We need a 200 W AC servo motor for the geared axes of small robots and placement machines. It should arrive with our reducer's input pinion already on the shaft, so the customer only bolts the reducer on. The same motor also sells plain, so it keeps our standard shaft: round, 14 h6, ending 30 mm from the mounting face. Plan on 50,000 a year. We're a small-motor factory. Our winders can only lay wire round a part that stands free, and the final line can't align sensors on the motor.

Ratings are 0.64 N m continuous and 1.9 N m peak, 3,000 rpm rated and 4,500 at most. Our 200 V amplifier gives 1.5 A continuous and 5 A peak. The shaft must take 245 N across at the pinion and 98 N along it either way, for 15,000 hours at rated speed. Keep cogging under 3% of rated torque. The amplifier wants 13-bit absolute position over a serial link, on 5 V and 100 mA, and turns counted with the power off from its 3.6 V battery. It runs without a fan in a 40 °C room, on an aluminium plate about 250 mm square. IP44, except the shaft opening and the plugs. Exposed metal must be earthed through the power lead.

Mounting is the 60 mm servo frame: pilot 50 h7, 3 mm high, four M5 on a 70 mm circle. Motors sit side by side at 68 mm centres, with 115 mm of depth behind the mounting face. On one side, rigid parts may reach 55 mm from the axis. Keep it under 1.25 kg. The reducer leaves a 44 mm round chamber up to 18 mm from the mounting face, then a 28 mm passage. Its gears run from 40 to 46 mm, and nothing may pass 52 mm. They need a pinion of module 0.7, 21 teeth, 20 degrees, shift +0.3. Leads end in our four-way power plug and nine-way encoder plug.

The designer's answer:

Lengths are from the mounting face, positive toward the pinion.

**1. What the loads ask**

- Power: 0.64 N m × 314 rad/s = 201 W.
- The pinion's middle is at +43 mm and the bearing centres are at -4 and -57.5. A side load of 245 N there puts 245 × 100.4/53.5 = 460 N on the front bearing and 215 N on the rear one.
- At peak torque the tooth force is 1.9/0.00735/cos 20° = 275 N. If the reducer loads the pinion on one side only, short peaks exceed the rated 245 N. They put 516 N on the front bearing, which its static rating of about 3,700 N covers. At rated torque the tooth force is 93 N.

**2. A pinion smaller than its shaft**

The pinion's root circle is 13.4 mm, so it cannot be bored for a 14 mm shaft. Teeth cut on the shaft itself would end the plain version. I therefore put a hub on the shaft and press the pinion's shank into its nose.

- The hub is 42CrMo4. Its 34 mm collar is slit and closed by one M5 screw. With 5 kN in the screw, friction holds about 0.12 × 5,000 × 0.014 = 8.4 N m against 1.9. A key would need a slot in the standard shaft and would add play.
- A cross slit frees the jaws but leaves half the 25 mm sleeve. Bending there is 245 × 27.9 mm / 283 mm³ = 24 MPa.
- The pinion is case-hardened 16MnCr5. Tooth bending at peak is about 258/(6 × 0.7 × 0.33) = 186 MPa.
- Three holes in the hub's rear face offset the slits, screw and pocket.

**3. Torque from a core that can be wound**

A one-piece stator would need wire fed through 2 mm slot mouths, which our winders cannot do. The core is twelve separate teeth, each wound in the open, then closed into a 54 mm ring and welded.

- Each tooth has 56 sheets of 0.5 mm electrical steel and 94 turns of 0.4 mm wire. Four coils in series make one phase of a star.
- The rotor carries one eight-pole neodymium ring, 24 mm across and 28 long, under 0.2 mm of glass tape. The air gap is 0.4 mm.
- With an assumed 0.95 T in the gap, a tooth takes 0.95 × 2 × 12.3 × 28/4 × sin 60° = 0.14 mWb. Over 376 turns, with a skew factor of 0.955, that gives 0.43 N m/A: 0.65 N m at 1.5 A. At 5 A it gives 2.15 N m before saturation, so saturation may take 12%.
- At 4,500 rpm the voltage between phases peaks at about 166 V, against 283 V from the rectified supply.
- Twelve teeth and eight poles cog every 15 degrees. Skewing the poles by 15 degrees cancels most of it.
- The magnet sits on soft silicone adhesive. Over 80 K the shaft grows about 0.009 mm a side into a 0.05 mm glue line. A rigid glue would pass that strain to the ring.

**4. A resin frame that still sheds heat**

An aluminium tube round the core would cool well, but the coils would still need potting and the tube a shrink fit. Mineral-filled BMC moulded round the core insulates it, fills the coils and forms the housing in one step. Its weakness is conduction.

- Copper loss is 3 × 1.5² × 4.1 Ω = 28 W cold. Hot, and with iron loss, I allow 45 W.
- The core ends 8 mm behind the flange joint. If all the heat crossed 2,500 mm² of resin at 1 W/m K, it would drop about 140 K.
- Four aluminium sleeves, 85 mm² in all, are moulded in against the core. They cut that drop to 45 × 0.008/(200 × 0.000085) = 21 K.
- The M3 tie screws run through the sleeves, so metal keeps up the clamping force when the resin creeps. The sleeves also carry earth from bracket to flange.
- The side load puts 215 N × 48.5 mm = 10.4 N m on the front joint, about 160 N on each of two screws.

**5. Bearings that hold the shaft both ways**

With 460 N across and 98 N plus 40 N of spring preload along, the front bearing's equivalent load is about 510 N. A 6202 (7.8 kN) lasts about 20,000 h at 3,000 rpm. A 6002 (5.85 kN) would reach only about 9,000 h.

The 6202 is held between a lip in the flange and a screwed steel retainer, and on the shaft between a collar and a circlip. The 6001 behind slides in its bore against a wave washer, so the shaft can grow.

**6. An encoder nobody has to align**

A resolver is robust, but it needs a converter for the serial link and would have to stay excited to count turns on the battery. I use a glass disc with 512 lines, divided by 16 to give 8,192 positions. A ring magnet works a turn counter that runs on the battery; the counter's chips are not drawn.

- The moulded carrier is piloted on the bracket's boss, aims the LED and locates the encoder board on two dowels.
- The disc is centred on its hub at a bench before its glue sets.
- A selected shim sets the 0.5 mm gap between disc and grating.

**7. Corners, leads and sealing**

- The body's corners are recessed for the M5 mounting screws. An 8.5 mm head clears the body by only about 0.1 mm, so washers do not fit.
- Both leads leave on one side. Each passes a rubber grommet, with a tie behind it to take a pull.
- Stops on the cover land on the metal bracket and squeeze its 1 mm gasket to 0.8. Silicone seals the power outlet.
- The earth core has its own lug and screw on the bracket. A link and a pin earth the stator iron.

**8. Making**

- Flange and rear bracket: die-cast A380. The flange's pilot, face and bearing bore are turned in one chucking.
- Laminations: progressive die, interlocked; 33.6 million a year.
- Stator body: transfer-moulded; faces and registers turned true to the stator bore.
- Sleeves: sawn from an extruded section.
- Insulators and carrier (PPS), cover (polycarbonate), outlet (PBT): injection-moulded.
- Shaft (C45): turned, tempered, seats ground.
- Hub: turned and milled, both bores ground in one chucking. Pinion: turned, hobbed, hardened, shank ground.
- Retainer and gasket: stamped. Encoder hub: turned. Three circuit boards: etched FR4.
- Bought: bearings, magnets, wire, slot paper, disc, electronic components, plugs and screws.

**9. Assembly and service**

1. Fit paper and insulators to each tooth and wind it. Close and weld the ring, solder the connection board and mould the body.
2. Glue and wrap the magnet; balance the rotor with putty.
3. Seat the front bearing and retainer. Fit the rotor and circlip, the stator, then the rear bearing.
4. Add bracket, wave washer and tie screws. Solder the power lead and fit its outlet.
5. Fit the carrier, shim, disc hub and encoder board; plug in the encoder lead.
6. Fit gasket and cover. Store the disc's angle to the winding.
7. Press the pinion into the hub and clamp the hub on.

The cover unscrews to reach the encoder. The outlet's silicone must be cut to reach the power joints. A failed winding means a new stator.

**10. Check against the brief**

- Torque at 1.5 A and 5 A: not shown. 0.65 N m passes 0.64 by under 2% on an assumed field, and a hot magnet gives less at both currents. The hot field must be calculated and, if it falls short, turns added; the liners have room for 106. Then to be tested, above all saturation at peak.
- 4,500 rpm on 200 V: the winding's voltage leaves room; to be tested under load.
- Shaft loads: calculated to meet; the circlip groove sees 245 × 41.4 mm / 287 mm³ = 35 MPa. Even a notch factor of 4 makes that only 140, against about 280 for C45 in rotating bending.
- Bearing life: calculated to meet, about 20,000 h against 15,000; grease life when hot to be tested.
- Cogging under 3%: estimated at 1.5%; to be tested.
- 13-bit position, turn count, serial link and 100 mA: disc, magnet and lead are provided; the board's logic, turn counter and line driver are not drawn. They must be designed and their current added up before release; then to be tested.
- 40 °C room without a fan: winding estimated at 106 to 112 °C, against 155 for class F; to be tested.
- IP44: to be tested. There is no shaft seal, so reducer grease must be kept out by the reducer; whether yours does is still to be asked.
- Earthing: path provided for the frame and the stator iron; the shaft has only its bearings. Resistance to be tested; if the bearings conduct too poorly, the shaft needs an earthing brush, which isn't in the model yet.
- Mounting frame and plain shaft: met; the pilot is 49.99 mm and 3 high, with four 5.8 mm holes on 70, and the round shaft is 13.99 and ends at +30.
- 68 mm centres: met; the rim is 60.8 mm wide.
- Depth 115 mm: met, 100.7 over the screw heads.
- Side reach 55 mm: met, 46.4 over the grommet.
- Mass 1.25 kg: met by estimate, about 1.1 kg.
- Reducer room: met. The clamp screw's head sweeps about 38 mm of 44, the sleeve is 25 of 28, and the pinion ends at 47.3 of 52.
- Gear mesh: met; 21 teeth of module 0.7, 20 degrees and shift +0.3 run from 38.5 to 47.3, past the gears' 40 to 46.
- Leads and plugs: met; four ways for power, nine for the encoder.
- Winding and alignment limits: met by the separate teeth and the located encoder; the line only gauges a shim.
- 50,000 a year: the processes suit it; line rate to be tested.

The most sensitive place is the encoder gap. The rated thrust exceeds the 40 N preload and can push the disc toward the grating through the front bearing's play. I estimate 0.17 mm of travel, with 0.15 mm left at the worst tolerances.

design.py (build123d, millimetres) builds the pieces and their assembly, and ends with product, the parts list, where each made piece names the folder of its shop programs. Its other words: bodies: what moves as one, the first standing still; joins: how the copies of a body hold; joints: a tree, each at 0 in the pose drawn; flexible: thin and springy; cables: drawn only; order: each copy with the way it comes from, and how far; show: about six seconds of the product at work; stands: false if it is held, hung or bolted down; mounted: what a wall, door or bench holds; part_of: the larger machine; carries: the load of its use; yearly: how many are made in a year; spec: the ratings, loads, sizes and flows of such a product; drives: what moves each axis; tools: tool points with their payload. Part 1 of 2:

FILE: design.py
"""200 W AC servo motor, 60 mm frame, with the clamp hub and input pinion of its reducer.

Pieces are drawn with Z along the shaft (0 on the mounting face, + toward the pinion) and +X toward the lead outlets.
"""
import math

from build123d import *


# Section of the frame: (axis to flat, half width of the flat, X and Y of the root of the corner recess)
STEP_SECTION = (30, 19.2, 21.1)
BODY_SECTION = (30.1, 19.5, 21.4)
BAND_SECTION = (29.8, 19.2, 21.1)
RIM_SECTION = (30.4, 20, 21.7)
COVER_SECTION = (29.4, 18.9, 20.6)
EDGE_R = 1  # along the flats
ROOT_R = 3  # in the corner recesses
AXIS_HEIGHT = RIM_SECTION[0]
LEAD_IN = 0.4  # chamfer of bores, spigots and shaft ends
CAST_DRAFT = 1.5
CORE_DRAFT = 4
MOULD_DRAFT = 0.5
INSIDE_R = 0.5  # inside corners of mouldings and castings

# Flange: 60 mm servo frame, pilot 50 h7, four M5 on a 70 circle
FLANGE_SIDE = 60
FLANGE_R = 3
FLANGE_T = 7
FLANGE_PARTING = -4.5
FLANGE_EDGE = 0.6
PILOT_D, PILOT_H = 49.99, 3
MOUNT_CIRCLE, MOUNT_HOLE = 70, 5.8
LIP_BORE = 30  # lip and retainer touch the outer ring only
REGISTER_D = 40  # H7 at both ends of the body
SPIGOT_D = REGISTER_D - 0.02
REGISTER_CLEAR = 0.2  # beyond each spigot's end
POCKET_RADII = (21, 26.2)  # cored between the ribs of flange and bracket
FLANGE_POCKETS, FLANGE_RIB, FLANGE_POCKET_DEPTH = 8, 3, 6

# Stations along the axis
BODY_FRONT = -9
BODY_REAR = -55
BAND_REAR = -59.5
RIM_FRONT = -60.3
RIM_REAR = -63
LOBE_REAR = -95.3
COVER_REAR = -99.5

# Screws through the frame
M3_CLEAR, M25_CLEAR, TAPPING_CLEAR, TAPPING_PILOT = 3.4, 2.9, 2.4, 1.7
TIE_R, TIE_ANGLES = 30, (32, 148, 212, 328)
TIE_SLEEVE_W, TIE_SLEEVE_BORE = 5.6, 3.2  # aluminium, moulded in on the core: takes the screw's pull, and carries heat and earth
TIE_SEAT, TIE_COUNTERBORE, TIE_LENGTH = -4.2, 6, 55
COVER_SCREW_AT = (15.6, 25.8)
COVER_SCREW_LENGTH = 45
SCREW_TIP_ROOM = 4  # in the body, for the cover screws
COLLAR_D, COLLAR_H = 7, 2.5
SEAL_WASHER_D, SEAL_WASHER_T, WASHER_BORE = 7, 0.5, 3.2

# Bearings (bore, outside, width, inner ring's outside) and what locates them
BEARING_6202 = (15, 35, 11, 21.4)  # both shielded, clearance C3; 20,000 h under the rated 245 N across and 98 N along
BEARING_6001 = (12, 28, 8, 17.1)
FRONT_BEARING_Z = -9.5
FRONT_BEARING_FACE = FRONT_BEARING_Z + BEARING_6202[2]
REAR_BEARING_Z = -61.5
FRONT_BOSS_END = -11
RETAINER_D, RETAINER_T = 46.5, PILOT_H - FRONT_BEARING_FACE  # clamps the outer ring against the lip, flush with the pilot
RETAINER_RECESS_D, RETAINER_FLOOR = RETAINER_D + 0.2, FRONT_BEARING_FACE - 0.15  # the narrowest bearing still stands proud of the floor
RETAINER_SCREW_R, RETAINER_SCREW_LENGTH, M2_CLEAR, M2_HEAD = 19.7, 6, 2.4, 4.5
RETAINER_THREAD_L, RETAINER_DRILL_L = 5, 6
SHAFT_GROOVE_D, SHAFT_GROOVE_W = 14.3, 1.1  # DIN 471, 15 x 1
WAVE_OD, WAVE_ID, WAVE_T, WAVE_FREE = 27.6, 23, 0.3, 3.4
WAVE_GAP, WAVE_HIGH = 1.4, 1.6

# Rear bracket
REAR_SPIGOT_END = -53
REAR_BORE_D = BEARING_6001[1] + 0.01  # H7: the outer ring slides
WAVE_SEAT = REAR_BEARING_Z - WAVE_GAP
PLATFORM_D, PLATFORM_Z, PLATFORM_CLEAR = 53.2, -61, 0.4  # centres and seats the cover by its four columns
REAR_BOSS_D, REAR_BOSS_END = 34, -65  # centres the optical carrier
SHAFT_PASSAGE = 16
BRACKET_POCKETS, BRACKET_RIB, BRACKET_POCKET_DEPTH = 4, 8, 3
EAR_TOP, EAR_W, EAR_R = 45.5, 37, 4  # carries the power outlet and the earth lug
EARTH_AT = (39.8, -5)  # its hole opens inside the gasket

# Stator: twelve wound teeth
TEETH = 12
HALF_PITCH = 180 / TEETH
CORE_R, BORE_R = 27, 12.6
LAMINATION_T, STACK_L = 0.5, 28
LAYERS = round(STACK_L / LAMINATION_T)
STACK_FRONT = -17
STACK_REAR = STACK_FRONT - STACK_L
TOOTH_W, YOKE_X, NECK_X, TIP_X = 3.9, 24, 14.3, 13.1
SLOT_MOUTH, SLOT_R = 2, 0.5
TONGUE_AT, TONGUE_R, TONGUE_PLAY = 25.9, 0.5, 0.03
INTERLOCKS, INTERLOCK_D, INTERLOCK_H = [(16, 0), (22, 0)], 1, 0.25  # half-sheared: the die presses each sheet into the last
STACK_HOLE_X, STACK_HOLE_D = 25, 1.5  # pilot in the die, then the seat of the insulators' pegs
WELD_NOTCH_R, WELD_NOTCH_DEPTH = 0.75, 0.4
WELD_NOTCH_X = CORE_R + WELD_NOTCH_R - WELD_NOTCH_DEPTH
LINER_T, LINER_CUFF, LINER_GAP = 0.25, 1.4, 0.05  # the cuffs stand beyond the stack; the gap is to the sector's edge
LINER_LAP, FLAP_ANGLE = 2, 13  # the long flap is tucked under the short one
INNER_WALL, INNER_WALL_H = (12.9, NECK_X), 3.5
OUTER_WALL, WALL_H, WALL_GAP = (YOKE_X, CORE_R - WELD_NOTCH_DEPTH), 5.6, 0.6  # the wall passes the next tooth's tongue
BRIDGE_H, BRIDGE_R, PEG_L = 2, 0.35, 2
LEAD_SLOT_W, LEAD_SLOT_DEPTH = 2.2, 1.2
PIN_AT, PIN_W, PIN_L, PIN_PROUD = (25.2, 3), 0.8, 5, 1.5
PIN_SEAT_D = 1.05  # the square pin's corners bite into it; its floor keeps 2 mm of plastic between pin and core
WIRE_D, TURNS = 0.4, 94  # 0.43 N m an ampere; at 0.46 over the enamel, the liner has room for 106 turns
COIL_X = (NECK_X + LINER_T, YOKE_X - LINER_T)
COIL_END = (INNER_WALL_H, WALL_H - 0.2)  # height of the end turns at the inner and the outer wall, clear of the board
RING_BOARD_RADII, RING_BOARD_T = (14.7, 26.9), 1
RING_BOARD_Z = STACK_REAR - WALL_H - RING_BOARD_T
PIN_TIPS = STACK_REAR - WALL_H - PIN_PROUD
TONGUE_END, TONGUE_W = 35.5, 18
LEAD_PAD_X, LEAD_PAD_PITCH, LEAD_PAD_HOLE, PIN_HOLE = 33, 4.8, 1.4, 1.3
EARTH_PIN_D, EARTH_PIN_L, EARTH_PIN_HOLE = 2 * WELD_NOTCH_R, 16, 1.7  # welded into the notch of the first tooth

# Rotor: one ring magnet on a land of the shaft
SHAFT_D, SHAFT_END = 13.99, 30  # 14 h6
FRONT_SEAT_D, REAR_SEAT_D = BEARING_6202[0] + 0.005, BEARING_6001[0] + 0.005  # k5
SHAFT_COLLAR_D = 20  # stops the front bearing on one side and the magnet on the other
SHAFT_NECK_D, PUTTY_GROOVE_Z, PUTTY_GROOVE_W = 16, -15.5, 4
PUTTY_W, PUTTY_T, PUTTY_ARC = 3, 1.5, 45  # as much, and where, the balancing machine asks for G2.5
STUB_D, STUB_START, STUB_END = 5.99, -62, -75
STUB_FLAT_X, STUB_FLAT_W = -2.5, 5
CENTRE_D = 3
MAGNET_D, MAGNET_BORE, GLUE_LINE = 24, 19, 0.05
POLES = 8
SKEW = 360 / math.lcm(TEETH, POLES)  # the poles twist by one cogging period from end to end, which cancels it
LAND_D = MAGNET_BORE - 2 * GLUE_LINE
WRAP_T = 0.2

# Clamp hub and pinion
HUB_REAR = 4
CLAMP_D, CLAMP_END = 34, 15
CROSS_SLIT_W, SLIT_W, SLIT_ANGLE = 2, 1.5, 7
SLEEVE_D, SLEEVE_END = 25, 31
NOSE_D, NOSE_END = 23.5, 38.5
HUB_EDGE = 0.3
HUB_BORE, HUB_BORE_END = 14, 30.5  # H7
CLAMP_SCREW_X, CLAMP_SCREW_Z, CLAMP_SEAT = 10.5, 9.6, 7.3
CLAMP_POCKET_W, M5_CLEAR, CLAMP_SCREW_LENGTH = 9.6, 5.3, 16
BALANCE_R, BALANCE_D, BALANCE_DEPTH = 12, 5.5, 9  # three holes in the rear face offset slits, pocket and screw
BALANCE_ANGLE, BALANCE_PITCH = 170, 35
MODULE, PINION_TEETH, PRESSURE_ANGLE, PROFILE_SHIFT, BACKLASH = 0.7, 21, 20, 0.3, 0.04
PINION_D = MODULE * (PINION_TEETH + 2 + 2 * PROFILE_SHIFT)
PINION_END, PINION_EDGE = 47.3, 0.4
PINION_SEAT_D, PINION_SHANK_D, PINION_SHANK_L = 12, 12.03, 7.5

# Encoder
BOARD_D, BOARD_T, BOARD_FRONT = 46, 1.6, -82.3
BOARD_REAR = BOARD_FRONT - BOARD_T
SENSOR_SIZE, GRATING_SIZE = (6, 7, 2.7), (5, 6, 1)
DISC_LINES = 512  # a sine track of 0.16 period, divided by 16, and one code track beside it; each is 1.2 wide
OPTICAL_GAP = 0.5  # stays open when a thrust pushes the rotor back through the front bearing's play
DISC_Z = BOARD_FRONT + SENSOR_SIZE[2] + GRATING_SIZE[2] + OPTICAL_GAP
DISC_T, DISC_D, TRACK_R = 1, 32, 13
SHIM = (12, 6, 0.5)  # on the shaft's shoulder; its thickness is chosen by a depth gauge from the carrier's posts to the disc
DISC_HUB_FRONT, DISC_HUB_D, DISC_HUB_BORE = STUB_START - SHIM[2], 14, 6
SET_SCREW_Z, SET_SCREW_L = -67, 4  # bears on the stub's flat
DISC_SEAT_D, DISC_SEAT_T = 17, 2
DISC_BORE, DISC_NECK_D, DISC_HUB_END = 14, 13.85, -80  # the neck leaves room to centre the disc
TURN_MAGNET = (12, 8, 3)
TURN_MAGNET_SEAT_D = TURN_MAGNET[0] + 0.2  # the largest magnet goes in with its glue
CARRIER_R, CARRIER_WALL, CARRIER_DRAFT = 23, 2, 1
CARRIER_BORE = REAR_BOSS_D + 0.05  # pilot on the bracket's boss
DECK_FRONT, DECK_REAR, DECK_HOLE = -70, -72, 15.5
SKIRT_OPENING_X = -7
CARRIER_SCREW_Y, CARRIER_COLUMN_D, CARRIER_NOTCH_W, CARRIER_SCREW_LENGTH = 21.5, 5.8, 7, 16
BOARD_NOTCH_W = 5.6  # the driver reaches the carrier's screws past the board
POST_R, POST_D, POST_ANGLES = 20, 4.8, (60, 180, 300)
DOWEL_ANGLES, DOWEL_D, DOWEL_H, DOWEL_HOLE, DOWEL_RIB = (120, 240), 2, 3.5, 2.05, 3  # moulded on two ribs, they locate the board
LED_D, LED_H, LED_FLANGE_D, LED_FLANGE_T, LED_STAND = 4.7, 5.6, 5.4, 0.5, 0.4  # TO-46 can with a collimating lens
LED_SOCKET_D, LED_SOCKET_END = 7.4, -76
LED_SCREW_AT = (-12, 8)
LED_BOARD_X, LED_BOARD_W, LED_BOARD_T = (-20.5, -8), 23, 1
LED_LEAD_PITCH, LED_LEAD_HOLE = 2.54, 0.9
HEADER_PLACE, HEADER_PITCH, HEADER_PIN, HEADER_HOLE = (-17.8, -5.5), 2, 0.5, 0.8  # the encoder board plugs onto the LED board
HEADER_BAR, HEADER_L, HEADER_TAIL, HEADER_SOCKET_H = 2, 11, 2.2, 4.3
SOCKET_X, SOCKET_SIZE, SOCKET_WAYS, SOCKET_PITCH = 13, (4.1, 13.2, 4.3), 8, 1.25  # JST GH
SOCKET_ROOM, BOARD_PLUG_L = (3.2, 11.4, 2.8), 5.7

# Encoder cover
COVER_WALL, COVER_EDGE_R, RIM_EDGE_R = 2, 0.8, 0.4
CROWN_Y = 21.7  # half width of the raised middle of the end face
COLUMN_R = 3.4
STOP_W, STOP_R = 3.5, 24  # a rib on each column lands on the platform and stops the gasket's squeeze
BOX_TOP, BOX_W, BOX_END = 44.5, 20, -84  # outlet box of the encoder lead
BOX_SCREW_AT, BOX_SCREW_LENGTH = (40.5, 14), 8  # two screws hold the box down on its gasket
BOX_LUG_W, BOX_LUG_END, BOX_STOP_D = 7, -64, 5.5  # a stop under each lug lands on the bracket's ear
ENCODER_LEAD_Z = -74
GASKET_T = 1  # squeezed to 0.8

# Power outlet and leads
OUTLET_FOOT, OUTLET_W, OUTLET_FRONT, OUTLET_WALL = 30.1, 23, -31, 2
OUTLET_SCREW_AT, OUTLET_LUG_T, OUTLET_LUG_W = (35, 15), 2.5, 7
POWER_LEAD_X = 36.8
LEAD_D, CORE_D, LINK_D, SIGNAL_D = 6, 1.8, 1, 0.8
GROMMET_HOLE, GROMMET_D, GROMMET_LIP, GROMMET_SQUEEZE = 9, 11.5, 2, 0.2
LEAD_TIE_W, LEAD_TIE_T, LEAD_TIE_HEAD = 2.5, 1, (4.7, 5, 3.6)  # behind each grommet, it takes a pull on the lead
JACKET_INSIDE, LEAD_STRAIGHT = 9, 6  # from the wall's outer face
LUG_RING, LUG_T, LUG_W, LUG_EYE, LUG_EYE_AT = 5.5, 0.3, 3, 1.4, 10.5
LOCK_WASHER = (6.2, 3.1, 0.8)  # DIN 127 B, pressed flat

# Plugs and tie on the leads, in the product's frame
TIE_PLACE, TIE_W, TIE_T, TIE_HEAD = (-38.5, 43, 74.4), 3.6, 1.2, (6.2, 6.4, 4.6)
POWER_PLUG_PLACE, POWER_PLUG_TILT, POWER_PLUG_SIZE = (-75, 36, 71.8), 14, (23.7, 9.8, 9.8)
ENCODER_PLUG_PLACE, ENCODER_PLUG_TILT, ENCODER_PLUG_SIZE = (-49.3, 62, 67.2), 24, (24, 14, 14)
CONTACT_PITCH = 4.14

UP = (Align.CENTER, Align.CENTER, Align.MIN)
DOWN = (Align.CENTER, Align.CENTER, Align.MAX)


def level(z):
    return Plane.XY.offset(z)


def polar(r, degrees):
    return r * math.cos(math.radians(degrees)), r * math.sin(math.radians(degrees))


def slope(degrees):
    return math.tan(math.radians(degrees))


def four(x, y):
    return [(x, y), (-x, y), (-x, -y), (x, -y)]


def pair(x, y):
    return [(x, y), (x, -y)]


TIE_HOLES = [polar(TIE_R, angle) for angle in TIE_ANGLES]
RETAINER_HOLES = [polar(RETAINER_SCREW_R, 90 * k) for k in range(4)]
COVER_HOLES = four(*COVER_SCREW_AT)
MOUNT_HOLES = [polar(MOUNT_CIRCLE / 2, 45 + 90 * k) for k in range(4)]
CARRIER_HOLES = pair(0, CARRIER_SCREW_Y)
OUTLET_HOLES = pair(*OUTLET_SCREW_AT)
BOX_HOLES = pair(*BOX_SCREW_AT)
BALANCE_HOLES = [polar(BALANCE_R, BALANCE_ANGLE + k * BALANCE_PITCH) for k in (-1, 0, 1)]
POSTS = [polar(POST_R, angle) for angle in POST_ANGLES]
DOWELS = [polar(POST_R, angle) for angle in DOWEL_ANGLES]
LEAD_PADS = [(LEAD_PAD_X, (k - 1.5) * LEAD_PAD_PITCH) for k in range(4)]  # U, V, W, earth
EARTH_PIN_AT = polar(WELD_NOTCH_X, HALF_PITCH)
HEADER_WAYS = pair(0, HEADER_PITCH / 2)
HEADER_PINS = [(HEADER_PLACE[0], -HEADER_PLACE[1] - y) for _, y in HEADER_WAYS]  # on both boards, which lie turned over
LED_LEADS = pair(-TRACK_R, LED_LEAD_PITCH / 2)


def turned(points):
    """Half section (radius, z), to be revolved about Z."""
    with BuildSketch(Plane.XZ) as half:
        Polygon(*points, align=None)
    return half.sketch


def frame_section(section, box=None, inset=0.0):
    """A square with recessed corners. box: (top, width, corner radius) of a lug on the lead side."""
    flat, half, root = section[0] - inset, section[1] - inset, section[2] - 0.85 * inset
    corner = [(flat, half), (root, root), (half, flat)]
    points = corner + [(-y, x) for x, y in corner] + [(-x, -y) for x, y in corner] + [(y, -x) for x, y in corner]
    radii = [EDGE_R, ROOT_R + inset, EDGE_R] * 4
    if box:
        top, side = box[0] - inset, box[1] / 2 - inset
        if half - side > 3 * EDGE_R:
            points += [(flat, -side), (top, -side), (top, side), (flat, side)]
            radii += [EDGE_R, box[2], box[2], EDGE_R]
        else:  # a lug as wide as the flat runs on from its edges
            points, radii = [(top, half)] + points[:-1] + [(flat, -half), (top, -half)], [box[2], ROOT_R] + radii[1:-1] + [ROOT_R, box[2]]
    with BuildSketch() as outline:
        with BuildLine():
            FilletPolyline(*points, radius=radii, close=True)
        make_face()
    return outline.sketch


def drafted(section, start, end, angle):
    """A section drawn from one level to another, narrowing on its way."""
    base = Plane((0, 0, start), (1, 0, 0), (0, 0, math.copysign(1, end - start)))
    prisms = []
    for face in section.faces():
        with BuildPart() as prism:
            with BuildSketch(base):
                add(face)
            extrude(amount=abs(end - start))
            draft(prism.faces().filter_by(Plane.XY, reverse=True), base, angle)
        prisms.append(prism.part)
    return Part() + prisms


def cored_pockets(count, rib, face, floor):
    """Ring-shaped pockets between radial ribs, from just outside a face down to a rounded floor."""
    with BuildSketch() as section:
        Circle(POCKET_RADII[1])
        Circle(POCKET_RADII[0], mode=Mode.SUBTRACT)
        with PolarLocations(POCKET_RADII[0], count):
            Rectangle(POCKET_RADII[0], rib, mode=Mode.SUBTRACT)
        fillet(section.vertices(), 2)
    with BuildPart() as pockets:
        add(drafted(section.sketch, face + math.copysign(1, face - floor), floor, CORE_DRAFT))
        fillet(pockets.edges().filter_by_position(Axis.Z, floor - 0.01, floor + 0.01), 1)
    return pockets.part


def cored_hole(d, start, end, angle=MOULD_DRAFT):
    """The room of a core pin that is d across at its tip."""
    root = d / 2 + abs(end - start) * slope(angle)
    with BuildPart() as pin:
        revolve(turned([(0, start), (root, start), (d / 2, end), (0, end)]), Axis.Z)
    return pin.part


# ---------------------------------------------------------------- frame

def flange_plate(stock=0.0):
    """The square plate with its step and cored pockets; stock lies on the faces that are turned."""
    with BuildSketch() as square:
        RectangleRounded(FLANGE_SIDE, FLANGE_SIDE, FLANGE_R)
    with BuildPart() as plate:
        add(drafted(square.sketch, FLANGE_PARTING, stock, CAST_DRAFT))
        add(drafted(square.sketch, FLANGE_PARTING, -FLANGE_T, CAST_DRAFT))
        chamfer(plate.faces().sort_by(Axis.Z)[-1].edges(), FLANGE_EDGE + stock)
        step = frame_section(STEP_SECTION, inset=(FLANGE_T + FLANGE_PARTING) * slope(CAST_DRAFT))
        add(drafted(step, -FLANGE_T, BODY_FRONT - stock, CAST_DRAFT))
        add(cored_pockets(FLANGE_POCKETS, FLANGE_RIB, BODY_FRONT, BODY_FRONT + FLANGE_POCKET_DEPTH), mode=Mode.SUBTRACT)
    return plate.part


def flange_bore():
    """(radius, z) of the retainer's recess, the bearing bore and the lip, from the pilot's end."""
    recess, bore = RETAINER_RECESS_D / 2, BEARING_6202[1] / 2
    return [(recess, PILOT_H), (recess, RETAINER_FLOOR), (bore + LEAD_IN, RETAINER_FLOOR), (bore, RETAINER_FLOOR - LEAD_IN),
            (bore, FRONT_BEARING_Z), (LIP_BORE / 2, FRONT_BEARING_Z), (LIP_BORE / 2, FRONT_BOSS_END)]


def make_flange():
    with BuildPart() as flange:
        add(flange_plate())
        revolve(turned([(0, 0), (PILOT_D / 2, 0), (PILOT_D / 2, PILOT_H - LEAD_IN), (PILOT_D / 2 - LEAD_IN, PILOT_H), (0, PILOT_H)]), Axis.Z)
        revolve(turned([(0, BODY_FRONT), (SPIGOT_D / 2, BODY_FRONT), (SPIGOT_D / 2, FRONT_BOSS_END + LEAD_IN),
                        (SPIGOT_D / 2 - LEAD_IN, FRONT_BOSS_END), (0, FRONT_BOSS_END)]), Axis.Z)
        revolve(turned([(0, PILOT_H), *flange_bore(), (0, FRONT_BOSS_END)]), Axis.Z, mode=Mode.SUBTRACT)
        with Locations(MOUNT_HOLES):
            Hole(MOUNT_HOLE / 2)
        with Locations(TIE_HOLES):
            CounterBoreHole(M3_CLEAR / 2, TIE_COUNTERBORE / 2, -TIE_SEAT)
        with Locations(level(RETAINER_FLOOR)), Locations(RETAINER_HOLES):
            Hole(2 / 2, RETAINER_THREAD_L)  # M2
            Hole(1.6 / 2, RETAINER_DRILL_L)
    return flange.part


def make_bearing_retainer():
    with BuildPart() as retainer:
        Cylinder(RETAINER_D / 2, RETAINER_T, align=UP)
        Hole(LIP_BORE / 2)
        with Locations(level(RETAINER_T)), Locations(RETAINER_HOLES):
            CounterSinkHole(M2_CLEAR / 2, M2_HEAD / 2, counter_sink_angle=90)
    return retainer.part


def bracket_plate(stock=0.0):
    """The band with its ear and cored pockets; stock lies on the faces that are turned."""
    with BuildPart() as plate:
        outline = frame_section(BAND_SECTION, (EAR_TOP, EAR_W, EAR_R), -stock * slope(CAST_DRAFT))
        add(drafted(outline, BODY_REAR + stock, BAND_REAR - stock, CAST_DRAFT))
        add(cored_pockets(BRACKET_POCKETS, BRACKET_RIB, BODY_REAR, BODY_REAR - BRACKET_POCKET_DEPTH), mode=Mode.SUBTRACT)
    return plate.part


def make_rear_bracket():
    with BuildPart() as bracket:
        add(bracket_plate())
        revolve(turned([(0, BODY_REAR), (SPIGOT_D / 2, BODY_REAR), (SPIGOT_D / 2, REAR_SPIGOT_END - LEAD_IN),
                        (SPIGOT_D / 2 - LEAD_IN, REAR_SPIGOT_END), (0, REAR_SPIGOT_END)]), Axis.Z)
        revolve(turned([(0, BAND_REAR), (PLATFORM_D / 2, BAND_REAR), (PLATFORM_D / 2, PLATFORM_Z + LEAD_IN), (PLATFORM_D / 2 - LEAD_IN, PLATFORM_Z),
                        (REAR_BOSS_D / 2, PLATFORM_Z), (REAR_BOSS_D / 2, REAR_BOSS_END + LEAD_IN), (REAR_BOSS_D / 2 - LEAD_IN, REAR_BOSS_END),
                        (0, REAR_BOSS_END)]), Axis.Z)
        revolve(turned([(0, REAR_SPIGOT_END), (REAR_BORE_D / 2 + LEAD_IN, REAR_SPIGOT_END), (REAR_BORE_D / 2, REAR_SPIGOT_END - LEAD_IN),
                        (REAR_BORE_D / 2, WAVE_SEAT), (SHAFT_PASSAGE / 2, WAVE_SEAT), (SHAFT_PASSAGE / 2, REAR_BOSS_END), (0, REAR_BOSS_END)]),
                Axis.Z, mode=Mode.SUBTRACT)
        with Locations(TIE_HOLES + COVER_HOLES + [EARTH_AT]):
            Hole(3 / 2)  # M3
        with Locations(CARRIER_HOLES + OUTLET_HOLES + BOX_HOLES):
            Hole(2.5 / 2)  # M2.5
    return bracket.part


# ---------------------------------------------------------------- stator

def sector_y(x, gap=0.0):
    """Half the width of one tooth's sector at x, less a gap to its edge."""
    return x * slope(HALF_PITCH) - gap / math.cos(math.radians(HALF_PITCH))


def sector(x0, x1, gap=0.0):
    return [(x0, -sector_y(x0, gap)), (x1, -sector_y(x1, gap)), (x1, sector_y(x1, gap)), (x0, sector_y(x0, gap))]


def tooth_outline():
    """Corners of the upper half of a tooth, from the bore to the joint with its neighbour."""
    mouth = SLOT_MOUTH / 2
    along = math.sqrt(BORE_R**2 - mouth**2)
    tip = polar(BORE_R, HALF_PITCH - math.degrees(math.atan2(mouth, along)))
    return [tip, (TIP_X, sector_y(TIP_X, mouth)), (NECK_X, TOOTH_W / 2), (YOKE_X, TOOTH_W / 2), (YOKE_X, sector_y(YOKE_X)), polar(CORE_R, HALF_PITCH)]


def tooth_section():
    upper = tooth_outline()
    with BuildSketch() as tooth:
        with BuildLine():
            half = FilletPolyline(*upper, radius=[0, SLOT_R, SLOT_R, 0])
            mirror(half, Plane.XZ)
            for (x, y), r in ((upper[0], BORE_R), (upper[-1], CORE_R)):
                ThreePointArc((x, y), (r, 0), (x, -y))
        make_face()
        with Locations(polar(TONGUE_AT, HALF_PITCH)):
            Circle(TONGUE_R)
        with Locations(polar(TONGUE_AT, -HALF_PITCH)):
            Circle(TONGUE_R + TONGUE_PLAY, mode=Mode.SUBTRACT)
        with Locations((WELD_NOTCH_X, 0)):
            Circle(WELD_NOTCH_R, mode=Mode.SUBTRACT)  # takes the stack's weld and keys it in the resin
    return tooth.sketch


def make_lamination():
    with BuildPart() as lamination:
        extrude(tooth_section(), LAMINATION_T, dir=(0, 0, 1))
        with Locations((STACK_HOLE_X, 0)):
            Hole(STACK_HOLE_D / 2)
        with Locations(INTERLOCKS):
            Cylinder(INTERLOCK_D / 2, LAMINATION_T + INTERLOCK_H, align=UP)
            Cylinder(INTERLOCK_D / 2, INTERLOCK_H, align=UP, mode=Mode.SUBTRACT)
    return lamination.part


def make_insulator():
    """The two walls and the bridge that stand on the end of a tooth, between the cuffs of its liners."""
    with BuildPart() as insulator:
        with BuildSketch(Plane.YZ.offset(sum(INNER_WALL) / 2)) as bridge:
            Rectangle(TOOTH_W, BRIDGE_H, align=(Align.CENTER, Align.MIN))
            fillet(bridge.vertices().group_by(Axis.Y)[-1], BRIDGE_R)
        extrude(amount=OUTER_WALL[0] - INNER_WALL[0])
        with BuildSketch():
            Polygon(*sector(*INNER_WALL, SLOT_MOUTH / 2), align=None)
        extrude(amount=INNER_WALL_H, taper=MOULD_DRAFT)
        with BuildSketch(mode=Mode.PRIVATE) as outer:
            Polygon(*sector(OUTER_WALL[0], CORE_R, WALL_GAP), align=None)
            Circle(OUTER_WALL[1], mode=Mode.INTERSECT)
        add(drafted(outer.sketch, 0, WALL_H, MOULD_DRAFT))
        with Locations(level(WALL_H)), Locations(pair(*PIN_AT)):
            Box(2 * (OUTER_WALL[1] - OUTER_WALL[0]), LEAD_SLOT_W, LEAD_SLOT_DEPTH, align=DOWN, mode=Mode.SUBTRACT)  # the coil's ends pass here
            Hole(PIN_SEAT_D / 2, PIN_L - PIN_PROUD)
        with Locations(INTERLOCKS):
            Cylinder(INTERLOCK_D / 2 + 0.05, INTERLOCK_H + 0.05, align=UP, mode=Mode.SUBTRACT)
        with Locations((STACK_HOLE_X, 0)):
            Cone(STACK_HOLE_D / 2 - 0.1, STACK_HOLE_D / 2, PEG_L, align=DOWN)
    return insulator.part


def flap_y(x):
    """The middle of the liner's long flap at x."""
    root = NECK_X + LINER_T / 2
    return sector_y(root, LINER_GAP + LINER_T / 2) + (x - root) * slope(FLAP_ANGLE)


def make_slot_liner():
    """Paper that lines half a slot from end to end; its two flaps are folded over the wound coil and part it from the next phase."""
    x0, x1, side = NECK_X + LINER_T / 2, YOKE_X - LINER_T / 2, (TOOTH_W + LINER_T) / 2
    tucked, short_flap = YOKE_X - SLOT_R - LINER_T, [(x, sector_y(x, LINER_GAP + LINER_T / 2)) for x in (x1, YOKE_X - LINER_LAP)]
    with BuildPart() as liner:
        with BuildSketch():
            with BuildLine():
                FilletPolyline((tucked, flap_y(tucked)), (x0, flap_y(x0)), (x0, side), (x1, side), *short_flap, radius=SLOT_R - LINER_T / 2)
                offset(amount=LINER_T / 2, kind=Kind.INTERSECTION)
            make_face()
        extrude(amount=STACK_L / 2 + LINER_CUFF, both=True)
    return liner.part


def make_coil():
    lead_z = -(STACK_L / 2 + WALL_H - LEAD_SLOT_DEPTH + WIRE_D / 2)
    with BuildPart() as coil:
        for x, end in zip(COIL_X, COIL_END):  # more layers toward the yoke
            side = flap_y(x) - LINER_T / 2
            with BuildSketch(Plane.YZ.offset(x)):
                RectangleRounded(2 * side, STACK_L + 2 * end, side - TOOTH_W / 2 + BRIDGE_R)
        loft(ruled=True)
        with BuildSketch(Plane.YZ):
            RectangleRounded(TOOTH_W + 2 * LINER_T, STACK_L + 2 * BRIDGE_H, BRIDGE_R + LINER_T)
        extrude(amount=CORE_R, mode=Mode.SUBTRACT)
        chamfer(coil.faces().filter_by(Plane.YZ).edges(), WIRE_D / 2)
        with BuildSketch(level(lead_z)):  # start and finish, each wrapped round its pin
            with Locations(pair(*PIN_AT)):
                Rectangle(2 * (PIN_AT[0] - OUTER_WALL[0]), WIRE_D, align=(Align.MAX, Align.CENTER))
                RectangleRounded(PIN_W + 2 * WIRE_D, PIN_W + 2 * WIRE_D, WIRE_D)
                Rectangle(PIN_W, PIN_W, mode=Mode.SUBTRACT)
        extrude(amount=WIRE_D / 2, both=True)
    return coil.part


def make_earth_pin():
    with BuildPart() as pin:
        Cylinder(EARTH_PIN_D / 2, EARTH_PIN_L, align=UP)
        chamfer(pin.faces().sort_by(Axis.Z)[0].edges(), 0.2)
    return pin.part


def make_coil_pin():
    with BuildPart() as pin:
        Box(PIN_W, PIN_W, PIN_L, align=UP)
    return pin.part


def coil_pins():
    """(x, y) of each tooth's start pin and finish pin."""
    r, side = math.hypot(*PIN_AT), math.degrees(math.atan2(PIN_AT[1], PIN_AT[0]))
    return [polar(r, tooth_angle(k) + way * side) for k in range(TEETH) for way in (-1, 1)]


def tooth_angle(k):
    return (2 * k + 1) * HALF_PITCH


def ring_board_section():
    with BuildSketch() as board:
        Circle(RING_BOARD_RADII[1])
        Rectangle(TONGUE_END, TONGUE_W, align=(Align.MIN, Align.CENTER))
        fillet(board.vertices().filter_by(lambda v: abs(v.Y) > 1), 1)
        Circle(RING_BOARD_RADII[0], mode=Mode.SUBTRACT)
    return board.sketch


def make_connection_board():
    with BuildPart() as board:
        extrude(ring_board_section(), RING_BOARD_T)
        with Locations(coil_pins()):
            Hole(PIN_HOLE / 2)
        with Locations(LEAD_PADS):
            Hole(LEAD_PAD_HOLE / 2)
        with Locations(EARTH_PIN_AT):
            Hole(EARTH_PIN_HOLE / 2)
    return board.part


def tie_sleeve_section():
    """Round toward the outside; its hollow foot lies on the core."""
    with BuildSketch() as section:
        SlotCenterPoint((CORE_R, 0), (TIE_R, 0), TIE_SLEEVE_W)
        Circle(CORE_R, mode=Mode.SUBTRACT)
    return section.sketch


def make_tie_sleeve():
    with BuildPart() as sleeve:
        extrude(tie_sleeve_section(), BODY_FRONT - BODY_REAR)
        with Locations((TIE_R, 0)):
            Hole(TIE_SLEEVE_BORE / 2)
    return sleeve.part


def tie_sleeve_rooms(rear, front):
    with BuildPart() as rooms:
        with BuildSketch(level(rear)):
            with Locations([Rot(0, 0, angle) for angle in TIE_ANGLES]):
                add(tie_sleeve_section())
        extrude(amount=front - rear)
    return rooms.part


def wound_core():
    """The room that the twelve wound teeth, their board and the tie sleeves take up in the resin."""
    with BuildSketch() as mouths:  # resin shuts each slot's mouth, down to the liners
        with PolarLocations(0, TEETH):
            Rectangle(CORE_R, SLOT_MOUTH, align=(Align.MIN, Align.CENTER))
        RegularPolygon(NECK_X, TEETH, major_radius=False, mode=Mode.INTERSECT)
    with BuildPart() as core:
        with BuildSketch(level(STACK_REAR - WALL_H)):  # resin also fills the gaps between turns, liners and walls
            Circle(CORE_R)
            Circle(BORE_R, mode=Mode.SUBTRACT)
            with PolarLocations(WELD_NOTCH_X, TEETH, HALF_PITCH):
                Circle(WELD_NOTCH_R, mode=Mode.SUBTRACT)
            add(mouths.sketch, mode=Mode.SUBTRACT)
        extrude(amount=STACK_L + 2 * WALL_H)
        for x, height in (*zip(COIL_X, COIL_END), (COIL_X[1], WALL_H)):
            with BuildSketch(level(STACK_FRONT + height)):
                RegularPolygon(x, TEETH, major_radius=False)
        loft(ruled=True, mode=Mode.SUBTRACT)
        with BuildSketch(level(RING_BOARD_Z)):
            add(ring_board_section())
            Circle(CORE_R)
            Circle(RING_BOARD_RADII[0], mode=Mode.SUBTRACT)
        extrude(amount=RING_BOARD_T)
        with Locations(level(PIN_TIPS)):
            with PolarLocations(0, TEETH, HALF_PITCH), Locations(pair(*PIN_AT)):
                Box(PIN_W, PIN_W, PIN_PROUD, align=UP)
            with Locations(EARTH_PIN_AT):
                Cylinder(EARTH_PIN_D / 2 + 0.02, EARTH_PIN_L, align=UP)
        add(tie_sleeve_rooms(BODY_REAR, BODY_FRONT))
    return core.part


def body_blank(stock=0.0):
    """The resin's outside with its bore, registers and holes; stock lies on both faces and in the registers."""
    front_face, rear_face = BODY_FRONT + stock, BODY_REAR - stock
    front, rear = FRONT_BOSS_END - REGISTER_CLEAR, REAR_SPIGOT_END + REGISTER_CLEAR
    r = REGISTER_D / 2 - stock
    bore = [(BORE_R + abs(z - STACK_REAR) * slope(MOULD_DRAFT), z) for z in (front, STACK_REAR, rear)]
    with BuildPart() as body:
        add(drafted(frame_section(BODY_SECTION, inset=-stock * slope(MOULD_DRAFT)), rear_face, front_face, MOULD_DRAFT))
        revolve(turned([(0, front_face), (r + LEAD_IN + stock, front_face), (r + stock / 2, BODY_FRONT - LEAD_IN), (r, front), *bore, (r, rear),
                        (r + stock / 2, BODY_REAR + LEAD_IN), (r + LEAD_IN + stock, rear_face), (0, rear_face)]), Axis.Z, mode=Mode.SUBTRACT)
        add(tie_sleeve_rooms(rear_face, front_face), mode=Mode.SUBTRACT)
        with Locations(COVER_HOLES):
            add(cored_hole(M3_CLEAR, rear_face, BODY_REAR + SCREW_TIP_ROOM), mode=Mode.SUBTRACT)
    return body.part


def make_stator_body():
    with BuildPart() as body:
        add(body_blank())
        add(wound_core(), mode=Mode.SUBTRACT)
    return body.part


# ---------------------------------------------------------------- rotor

def shaft_outline():
    """(radius, z) of the shaft from its output end to its encoder end, without its grooves."""
    c, rear_shoulder = LEAD_IN, REAR_BEARING_Z + BEARING_6001[2]
    return [(SHAFT_D / 2 - c, SHAFT_END), (SHAFT_D / 2, SHAFT_END - c), (SHAFT_D / 2, HUB_REAR), (FRONT_SEAT_D / 2 - c / 2, HUB_REAR),
            (FRONT_SEAT_D / 2, HUB_REAR - c), (FRONT_SEAT_D / 2, FRONT_BEARING_Z), (SHAFT_COLLAR_D / 2, FRONT_BEARING_Z),
            (SHAFT_COLLAR_D / 2, STACK_FRONT), (LAND_D / 2, STACK_FRONT), (LAND_D / 2, STACK_REAR + c), (LAND_D / 2 - c, STACK_REAR),
            (SHAFT_NECK_D / 2, STACK_REAR), (SHAFT_NECK_D / 2, rear_shoulder), (REAR_SEAT_D / 2, rear_shoulder), (REAR_SEAT_D / 2, STUB_START + c),
            (REAR_SEAT_D / 2 - c, STUB_START), (STUB_D / 2, STUB_START), (STUB_D / 2, STUB_END + c), (STUB_D / 2 - c, STUB_END)]


def make_shaft():
    centre = CENTRE_D / 2 / slope(30)
    with BuildPart() as shaft:
        revolve(turned([(0, SHAFT_END - centre), (CENTRE_D / 2, SHAFT_END), *shaft_outline(), (CENTRE_D / 2, STUB_END), (0, STUB_END + centre)]), Axis.Z)
        for z, d, width in ((FRONT_BEARING_FACE, SHAFT_GROOVE_D, SHAFT_GROOVE_W), (PUTTY_GROOVE_Z, SHAFT_NECK_D, PUTTY_GROOVE_W)):
            with BuildSketch(level(z)):
                Circle(SHAFT_COLLAR_D)
                Circle(d / 2, mode=Mode.SUBTRACT)
            extrude(amount=width, mode=Mode.SUBTRACT)
        with Locations((STUB_FLAT_X, 0, SET_SCREW_Z)):
            Box(STUB_D, STUB_D, STUB_FLAT_W, align=(Align.MAX, Align.CENTER, Align.CENTER), mode=Mode.SUBTRACT)
    return shaft.part


def make_ring(outside, bore, height):
    """Magnets, wrap, disc, shim, collar and washer are plain rings on z = 0."""
    with BuildPart() as ring:
        Cylinder(outside / 2, height, align=UP)
        Hole(bore / 2)
    return ring.part


def make_magnet_wrap():
    return make_ring(MAGNET_D + 2 * WRAP_T, MAGNET_D, STACK_L)


def make_balance_putty():
    with BuildPart() as dab:
        with BuildSketch(Plane.XZ) as section:
            with Locations((SHAFT_NECK_D / 2, 0)):
                Rectangle(PUTTY_T, PUTTY_W, align=(Align.MIN, Align.MIN))
            fillet(section.vertices().group_by(Axis.X)[-1], PUTTY_T / 2)
        revolve(axis=Axis.Z, revolution_arc=PUTTY_ARC)
    return dab.part


def hub_outline():
    """(radius, z) of the clamp hub's outside, from its rear face to its nose."""
    e = HUB_EDGE
    return [(CLAMP_D / 2 - e, HUB_REAR), (CLAMP_D / 2, HUB_REAR + e), (CLAMP_D / 2, CLAMP_END - e), (CLAMP_D / 2 - e, CLAMP_END),
            (SLEEVE_D / 2, CLAMP_END), (SLEEVE_D / 2, SLEEVE_END - e), (SLEEVE_D / 2 - e, SLEEVE_END), (NOSE_D / 2, SLEEVE_END),
            (NOSE_D / 2, NOSE_END - e), (NOSE_D / 2 - e, NOSE_END)]


def make_clamp_hub():
    bore, seat, e = HUB_BORE / 2, PINION_SEAT_D / 2, HUB_EDGE
    with BuildPart() as hub:
        revolve(turned([*hub_outline(), (seat + e, NOSE_END), (seat, NOSE_END - e), (seat, HUB_BORE_END), (bore, HUB_BORE_END),
                        (bore, HUB_REAR + e / 2), (bore + e / 2, HUB_REAR)]), Axis.Z)
        with Locations(level(CLAMP_END)):  # the cross slit frees the collar's two jaws from the sleeve
            Box(CLAMP_D, CLAMP_D, CROSS_SLIT_W, align=(Align.MIN, Align.CENTER, Align.MIN), mode=Mode.SUBTRACT)
            Box(CLAMP_D, SLIT_W, CLAMP_END, align=(Align.MIN, Align.CENTER, Align.MAX), mode=Mode.SUBTRACT)
        with Locations(Plane.XZ), Locations((CLAMP_SCREW_X, CLAMP_SCREW_Z)):
            Cylinder(5 / 2, CLAMP_D, mode=Mode.SUBTRACT)  # M5
            Cylinder(M5_CLEAR / 2, CLAMP_D, align=UP, mode=Mode.SUBTRACT)
        with BuildSketch(Plane.XZ.offset(CLAMP_SEAT)):  # pocket for the screw's head, open outward
            SlotCenterPoint((CLAMP_D / 2, CLAMP_SCREW_Z), (CLAMP_SCREW_X, CLAMP_SCREW_Z), CLAMP_POCKET_W)
        extrude(amount=CLAMP_D / 2, mode=Mode.SUBTRACT)
        with Locations(level(HUB_REAR)), Locations(BALANCE_HOLES):
            Cylinder(BALANCE_D / 2, BALANCE_DEPTH, align=UP, mode=Mode.SUBTRACT)
    return hub.part


def tooth_gap():
    """The space between two involute teeth, about +X."""
    pitch_r = MODULE * PINION_TEETH / 2
    base_r, root_r = pitch_r * math.cos(math.radians(PRESSURE_ANGLE)), pitch_r - (1.25 - PROFILE_SHIFT) * MODULE
    thinning = BACKLASH / 2 - PROFILE_SHIFT * MODULE * slope(PRESSURE_ANGLE)
    involute = lambda r: math.degrees(math.tan(a := math.acos(base_r / r)) - a)
    half = lambda r: 90 / PINION_TEETH + math.degrees(thinning / pitch_r) + involute(r) - involute(pitch_r)
    radii = [base_r + (PINION_D / 2 + MODULE / 4 - base_r) * k / 5 for k in range(6)]
    flank = [polar(r, half(r)) for r in radii]
    with BuildSketch() as gap:
        with BuildLine():
            side = Spline(*flank)
            mirror(side, Plane.XZ)
            ThreePointArc(flank[0], (root_r, 0), (flank[0][0], -flank[0][1]))
            Line(*pair(*flank[-1]))
        make_face()
    return gap.sketch


def pinion_outline():
    """(radius, z) of the pinion's blank, from its shank to its tip."""
    start = NOSE_END - PINION_SHANK_L
    return [(PINION_SHANK_D / 2 - LEAD_IN / 2, start), (PINION_SHANK_D / 2, start + 2 * LEAD_IN), (PINION_SHANK_D / 2, NOSE_END), (PINION_D / 2, NOSE_END),
            (PINION_D / 2, PINION_END - PINION_EDGE), (PINION_D / 2 - PINION_EDGE, PINION_END)]


def make_pinion():
    with BuildPart() as pinion:
        revolve(turned([(0, NOSE_END - PINION_SHANK_L), *pinion_outline(), (0, PINION_END)]), Axis.Z)
        with BuildSketch(level(NOSE_END)):
            with PolarLocations(0, PINION_TEETH, 180 / PINION_TEETH):
                add(tooth_gap())
        extrude(amount=PINION_END - NOSE_END, dir=(0, 0, 1), mode=Mode.SUBTRACT)
    return pinion.part


# ---------------------------------------------------------------- encoder

def make_encoder_hub():
    c, glass = HUB_EDGE, DISC_Z + DISC_T
    with BuildPart() as hub:
        revolve(turned([(DISC_HUB_BORE / 2 + c, DISC_HUB_FRONT), (DISC_HUB_D / 2, DISC_HUB_FRONT), (DISC_HUB_D / 2, glass + DISC_SEAT_T),
                        (DISC_SEAT_D / 2, glass + DISC_SEAT_T), (DISC_SEAT_D / 2, glass), (DISC_NECK_D / 2, glass),
                        (DISC_NECK_D / 2, DISC_HUB_END + c), (DISC_NECK_D / 2 - c, DISC_HUB_END), (TURN_MAGNET_SEAT_D / 2, DISC_HUB_END),
                        (TURN_MAGNET_SEAT_D / 2, DISC_HUB_END + TURN_MAGNET[2]), (DISC_HUB_BORE / 2, DISC_HUB_END + TURN_MAGNET[2]),
                        (DISC_HUB_BORE / 2, DISC_HUB_FRONT - c)]), Axis.Z)
        with Locations(Plane((0, 0, SET_SCREW_Z), z_dir=(-1, 0, 0))):
            Cylinder(3 / 2, DISC_HUB_D, align=UP, mode=Mode.SUBTRACT)  # M3, reached through the carrier's open side
    return hub.part

def make_optical_carrier():
    with BuildSketch() as columns:
        SlotCenterToCenter(2 * CARRIER_SCREW_Y, CARRIER_COLUMN_D, rotation=90)
    with BuildSketch() as foot:  # a C round the bracket's boss, open where the LED board lies
        Circle(CARRIER_BORE / 2 + CARRIER_WALL)
        add(columns.sketch)
        Circle(CARRIER_BORE / 2 - (REAR_BOSS_END - DECK_FRONT) * slope(CARRIER_DRAFT), mode=Mode.SUBTRACT)
        with Locations((SKIRT_OPENING_X, 0)):
            Rectangle(CARRIER_R, 2 * CARRIER_R, align=(Align.MAX, Align.CENTER), mode=Mode.SUBTRACT)
    with BuildSketch() as wall:
        Circle(CARRIER_R)
        Circle(CARRIER_R - CARRIER_WALL, mode=Mode.SUBTRACT)
        for angles, width in ((POST_ANGLES, POST_D), (DOWEL_ANGLES, DOWEL_RIB)):
            for angle in angles:
                SlotCenterPoint(polar(CARRIER_R, angle), polar(POST_R, angle), width)
        Circle(CARRIER_R, mode=Mode.INTERSECT)
        Rectangle(CARRIER_NOTCH_W, 3 * CARRIER_R, mode=Mode.SUBTRACT)  # for the driver
    with BuildSketch() as bosses:
        with Locations(pair(*LED_SCREW_AT)):
            Circle(POST_D / 2)
        with Locations((-TRACK_R, 0)):
            Circle(LED_SOCKET_D / 2)
    with BuildPart() as carrier:
        with BuildSketch(level(DECK_FRONT)):
            Circle(CARRIER_R)
            add(columns.sketch)
            Circle(DECK_HOLE / 2, mode=Mode.SUBTRACT)
        extrude(amount=DECK_REAR - DECK_FRONT)
        add(drafted(foot.sketch, DECK_FRONT, PLATFORM_Z, CARRIER_DRAFT))
        add(drafted(wall.sketch, DECK_REAR, BOARD_FRONT, CARRIER_DRAFT))
        add(drafted(bosses.sketch, DECK_REAR, LED_SOCKET_END, CARRIER_DRAFT))
        with Locations(CARRIER_HOLES):
            add(cored_hole(M25_CLEAR, PLATFORM_Z, DECK_REAR), mode=Mode.SUBTRACT)
        with Locations((-TRACK_R, 0)):  # the can is aimed by its bore and seats on its flange
            add(cored_hole(LED_D + 0.1, DECK_FRONT, LED_SOCKET_END), mode=Mode.SUBTRACT)
            add(cored_hole(LED_FLANGE_D + 0.2, DECK_FRONT, DECK_FRONT - LED_STAND - LED_FLANGE_T), mode=Mode.SUBTRACT)
        with Locations(level(DECK_FRONT)):
            with Locations(pair(*LED_SCREW_AT)):
                Hole(TAPPING_PILOT / 2, DECK_FRONT - LED_SOCKET_END)
            with Locations(HEADER_PLACE):  # window for the header
                Box(HEADER_PITCH + 0.4, 2 * HEADER_PITCH + 0.4, DECK_FRONT - DECK_REAR, align=DOWN, mode=Mode.SUBTRACT)
        with Locations(POSTS):
            add(cored_hole(TAPPING_PILOT - 0.1, BOARD_FRONT, DECK_REAR), mode=Mode.SUBTRACT)
        with Locations(level(BOARD_FRONT)), Locations(DOWELS):
            Cylinder(DOWEL_D / 2, DOWEL_H, align=DOWN)
        chamfer(carrier.faces().group_by(Axis.Z)[0].edges(), LEAD_IN)
    return carrier.part


def led_board_section():
    with BuildSketch() as board:
        with Locations((sum(LED_BOARD_X) / 2, 0)):
            RectangleRounded(LED_BOARD_X[1] - LED_BOARD_X[0], LED_BOARD_W, 2)
    return board.sketch


def make_led_board():
    with BuildPart() as board:
        extrude(led_board_section(), LED_BOARD_T)
        for places, d in ((pair(*LED_SCREW_AT), TAPPING_CLEAR), (HEADER_PINS, HEADER_HOLE), (LED_LEADS, LED_LEAD_HOLE)):
            with Locations(places):
                Hole(d / 2)
    return board.part


def encoder_board_section():
    with BuildSketch() as board:
        Circle(BOARD_D / 2)
        for x, y in CARRIER_HOLES:
            SlotCenterPoint((x, 2 * y), (x, y), BOARD_NOTCH_W, mode=Mode.SUBTRACT)
    return board.sketch


def make_encoder_board():
    with BuildPart() as board:
        extrude(encoder_board_section(), BOARD_T)
        for places, d in ((POSTS, TAPPING_CLEAR), (DOWELS, DOWEL_HOLE), (HEADER_PINS, HEADER_HOLE)):
            with Locations(places):
                Hole(d / 2)
    return board.part


def make_block(size):
    with BuildPart() as block:
        Box(*size, align=UP)
    return block.part


def make_led():
    with BuildPart() as led:
        Cylinder(LED_FLANGE_D / 2, LED_FLANGE_T, align=UP)
        Cylinder(LED_D / 2, LED_H, align=UP)
        fillet(led.faces().sort_by(Axis.Z)[-1].edges(), LED_D / 3)
        with Locations(pair(0, LED_LEAD_PITCH / 2)):
            Box(0.5, 0.5, LED_STAND + LED_BOARD_T + 1, align=DOWN)
    return led.part


def make_header_pin():
    with BuildPart() as pin:
        with Locations((0, 0, -HEADER_TAIL)):
            Box(HEADER_PIN, HEADER_PIN, HEADER_TAIL + HEADER_L, align=UP)
    return pin.part


def make_header_bar():
    with BuildPart() as bar:
        Box(HEADER_PITCH, 2 * HEADER_PITCH, HEADER_BAR, align=UP)
        with Locations(HEADER_WAYS):
            Box(HEADER_PIN, HEADER_PIN, HEADER_BAR, align=UP, mode=Mode.SUBTRACT)
    return bar.part


def make_socket_contact():
    with BuildPart() as contact:
        Box(HEADER_PIN, HEADER_PIN, HEADER_TAIL, align=DOWN)
        Box(2 * HEADER_PIN, 2 * HEADER_PIN, HEADER_SOCKET_H - LEAD_IN, align=UP)
        with Locations((0, 0, LEAD_IN)):
            Box(HEADER_PIN - 0.04, HEADER_PIN - 0.04, HEADER_SOCKET_H, align=UP, mode=Mode.SUBTRACT)  # it grips the pin
    return contact.part


def make_socket_strip():
    with BuildPart() as strip:
        Box(HEADER_PITCH, 2 * HEADER_PITCH, HEADER_SOCKET_H, align=UP)
        with Locations(HEADER_WAYS):
            Box(2 * HEADER_PIN, 2 * HEADER_PIN, HEADER_SOCKET_H - LEAD_IN, align=UP, mode=Mode.SUBTRACT)
            with Locations((0, 0, HEADER_SOCKET_H)):
                Cone(HEADER_HOLE / 2, HEADER_HOLE / 2 + LEAD_IN, LEAD_IN, align=DOWN, mode=Mode.SUBTRACT)
    return strip.part


def make_board_socket():
    with BuildPart() as socket:
        Box(*SOCKET_SIZE, align=UP)
        with Locations((SOCKET_SIZE[0] / 2, 0, SOCKET_SIZE[2] / 2)):
            Box(*SOCKET_ROOM, align=(Align.MAX, Align.CENTER, Align.CENTER), mode=Mode.SUBTRACT)
            with Locations((0, 0, SOCKET_ROOM[2] / 2)):
                Box(SOCKET_ROOM[0], 4, 0.8, align=(Align.MAX, Align.CENTER, Align.CENTER), mode=Mode.SUBTRACT)  # keyway
    return socket.part


def make_board_plug():
    with BuildPart() as plug:
        Box(BOARD_PLUG_L, SOCKET_ROOM[1] + 0.04, SOCKET_ROOM[2], align=(Align.MIN, Align.CENTER, Align.CENTER))  # the contacts grip
        with Locations((0, 0, SOCKET_ROOM[2] / 2)):
            Box(BOARD_PLUG_L, 3.8, 0.7, align=(Align.MIN, Align.CENTER, Align.CENTER))  # key and latch
    return plug.part


# ---------------------------------------------------------------- cover and outlets

def cover_solid(inset, start):
    """The cover's outside (inset 0) or the room in it, from a level near the rim to the end face."""
    grow = inset - (start - RIM_REAR) * slope(MOULD_DRAFT)
    with BuildSketch() as plain:
        add(frame_section(COVER_SECTION, inset=grow))
        if inset:
            with Locations(COVER_HOLES):
                Circle(COLUMN_R, mode=Mode.SUBTRACT)
            for x, y in COVER_HOLES:
                SlotCenterPoint((x, y), polar(STOP_R + STOP_W / 2, math.degrees(math.atan2(y, x))), STOP_W, mode=Mode.SUBTRACT)
            fillet(plain.vertices().filter_by(lambda v: any(abs(math.dist((v.X, v.Y), xy) - COLUMN_R) < 0.01 for xy in COVER_HOLES)), INSIDE_R)
    with BuildSketch() as box:
        with Locations((BOX_TOP - grow, 0)):
            RectangleRounded(BOX_TOP - CARRIER_R, BOX_W - 2 * grow, 3 - inset, align=(Align.MAX, Align.CENTER))
    with BuildPart() as solid:
        add(drafted(plain.sketch, start, COVER_REAR + inset, MOULD_DRAFT))
        with BuildSketch(Plane.YZ):  # the top and bottom lobes end short of the crown
            y, z = CROWN_Y - inset, LOBE_REAR + inset
            Polygon((y, COVER_REAR - 1), (FLANGE_SIDE, COVER_REAR - 1), (FLANGE_SIDE, z), (y + 0.2, z), align=None)
            mirror(about=Plane.YZ)
        extrude(amount=FLANGE_SIDE, both=True, mode=Mode.SUBTRACT)
        fillet(solid.faces().sort_by(Axis.Z)[0].edges(), INSIDE_R if inset else COVER_EDGE_R)
        add(drafted(box.sketch, start, BOX_END + inset, MOULD_DRAFT))
    return solid.part


def cover_shell():
    """The cover without its holes."""
    margin = RIM_SECTION[0] - COVER_SECTION[0]
    with BuildSketch() as lugs:
        with Locations((BOX_SCREW_AT[0], 0)):
            SlotCenterToCenter(2 * BOX_SCREW_AT[1], BOX_LUG_W, rotation=90)
    with BuildPart() as shell:
        add(drafted(frame_section(RIM_SECTION, (BOX_TOP + margin, BOX_W + 2 * margin, 3 + margin)), RIM_FRONT, RIM_REAR, MOULD_DRAFT))
        fillet(shell.faces().sort_by(Axis.Z)[0].edges(), RIM_EDGE_R)
        add(cover_solid(0, RIM_REAR))
        add(drafted(lugs.sketch, RIM_FRONT, BOX_LUG_END, MOULD_DRAFT))
        with Locations(BOX_HOLES):
            add(cored_hole(BOX_STOP_D, RIM_FRONT, BAND_REAR))
        add(cover_solid(COVER_WALL, RIM_FRONT), mode=Mode.SUBTRACT)
        add(cored_hole(PLATFORM_D + PLATFORM_CLEAR, RIM_FRONT, PLATFORM_Z), mode=Mode.SUBTRACT)
    return shell.part


ENCODER_WALL = Plane((BOX_TOP - (RIM_REAR - ENCODER_LEAD_Z) * slope(MOULD_DRAFT), 0, ENCODER_LEAD_Z), (0, 1, 0), (1, 0, 0))
POWER_WALL = Plane((POWER_LEAD_X, 0, OUTLET_FRONT), (1, 0, 0), (0, 0, 1))


def make_encoder_cover():
    with BuildPart() as cover:
        add(cover_shell())
        with Locations(COVER_HOLES):
            add(cored_hole(WASHER_BORE, RIM_FRONT, LOBE_REAR), mode=Mode.SUBTRACT)
        with Locations(BOX_HOLES):
            add(cored_hole(M25_CLEAR, BAND_REAR, BOX_LUG_END), mode=Mode.SUBTRACT)
        with Locations(ENCODER_WALL):
            Hole(GROMMET_HOLE / 2, 2 * COVER_WALL)
    return cover.part


def make_gasket():
    with BuildPart() as gasket:
        with BuildSketch():
            add(frame_section(COVER_SECTION, (BOX_TOP, BOX_W, 3)))
            Circle((PLATFORM_D + PLATFORM_CLEAR) / 2, mode=Mode.SUBTRACT)
            with Locations(COVER_HOLES):
                Circle(WASHER_BORE / 2, mode=Mode.SUBTRACT)
            with Locations((BOX_TOP - COVER_WALL - 0.5, 0)):
                RectangleRounded(BOX_TOP - CARRIER_R, BOX_W - 2 * COVER_WALL - 1, 1, align=(Align.MAX, Align.CENTER), mode=Mode.SUBTRACT)
        extrude(amount=GASKET_T)
    return gasket.part


def outlet_section(inset):
    with BuildSketch() as section:
        with Locations((EAR_TOP - inset, 0)):
            RectangleRounded(EAR_TOP - CARRIER_R, OUTLET_W - 2 * inset, 3.5 - inset, align=(Align.MAX, Align.CENTER))
    return section.sketch
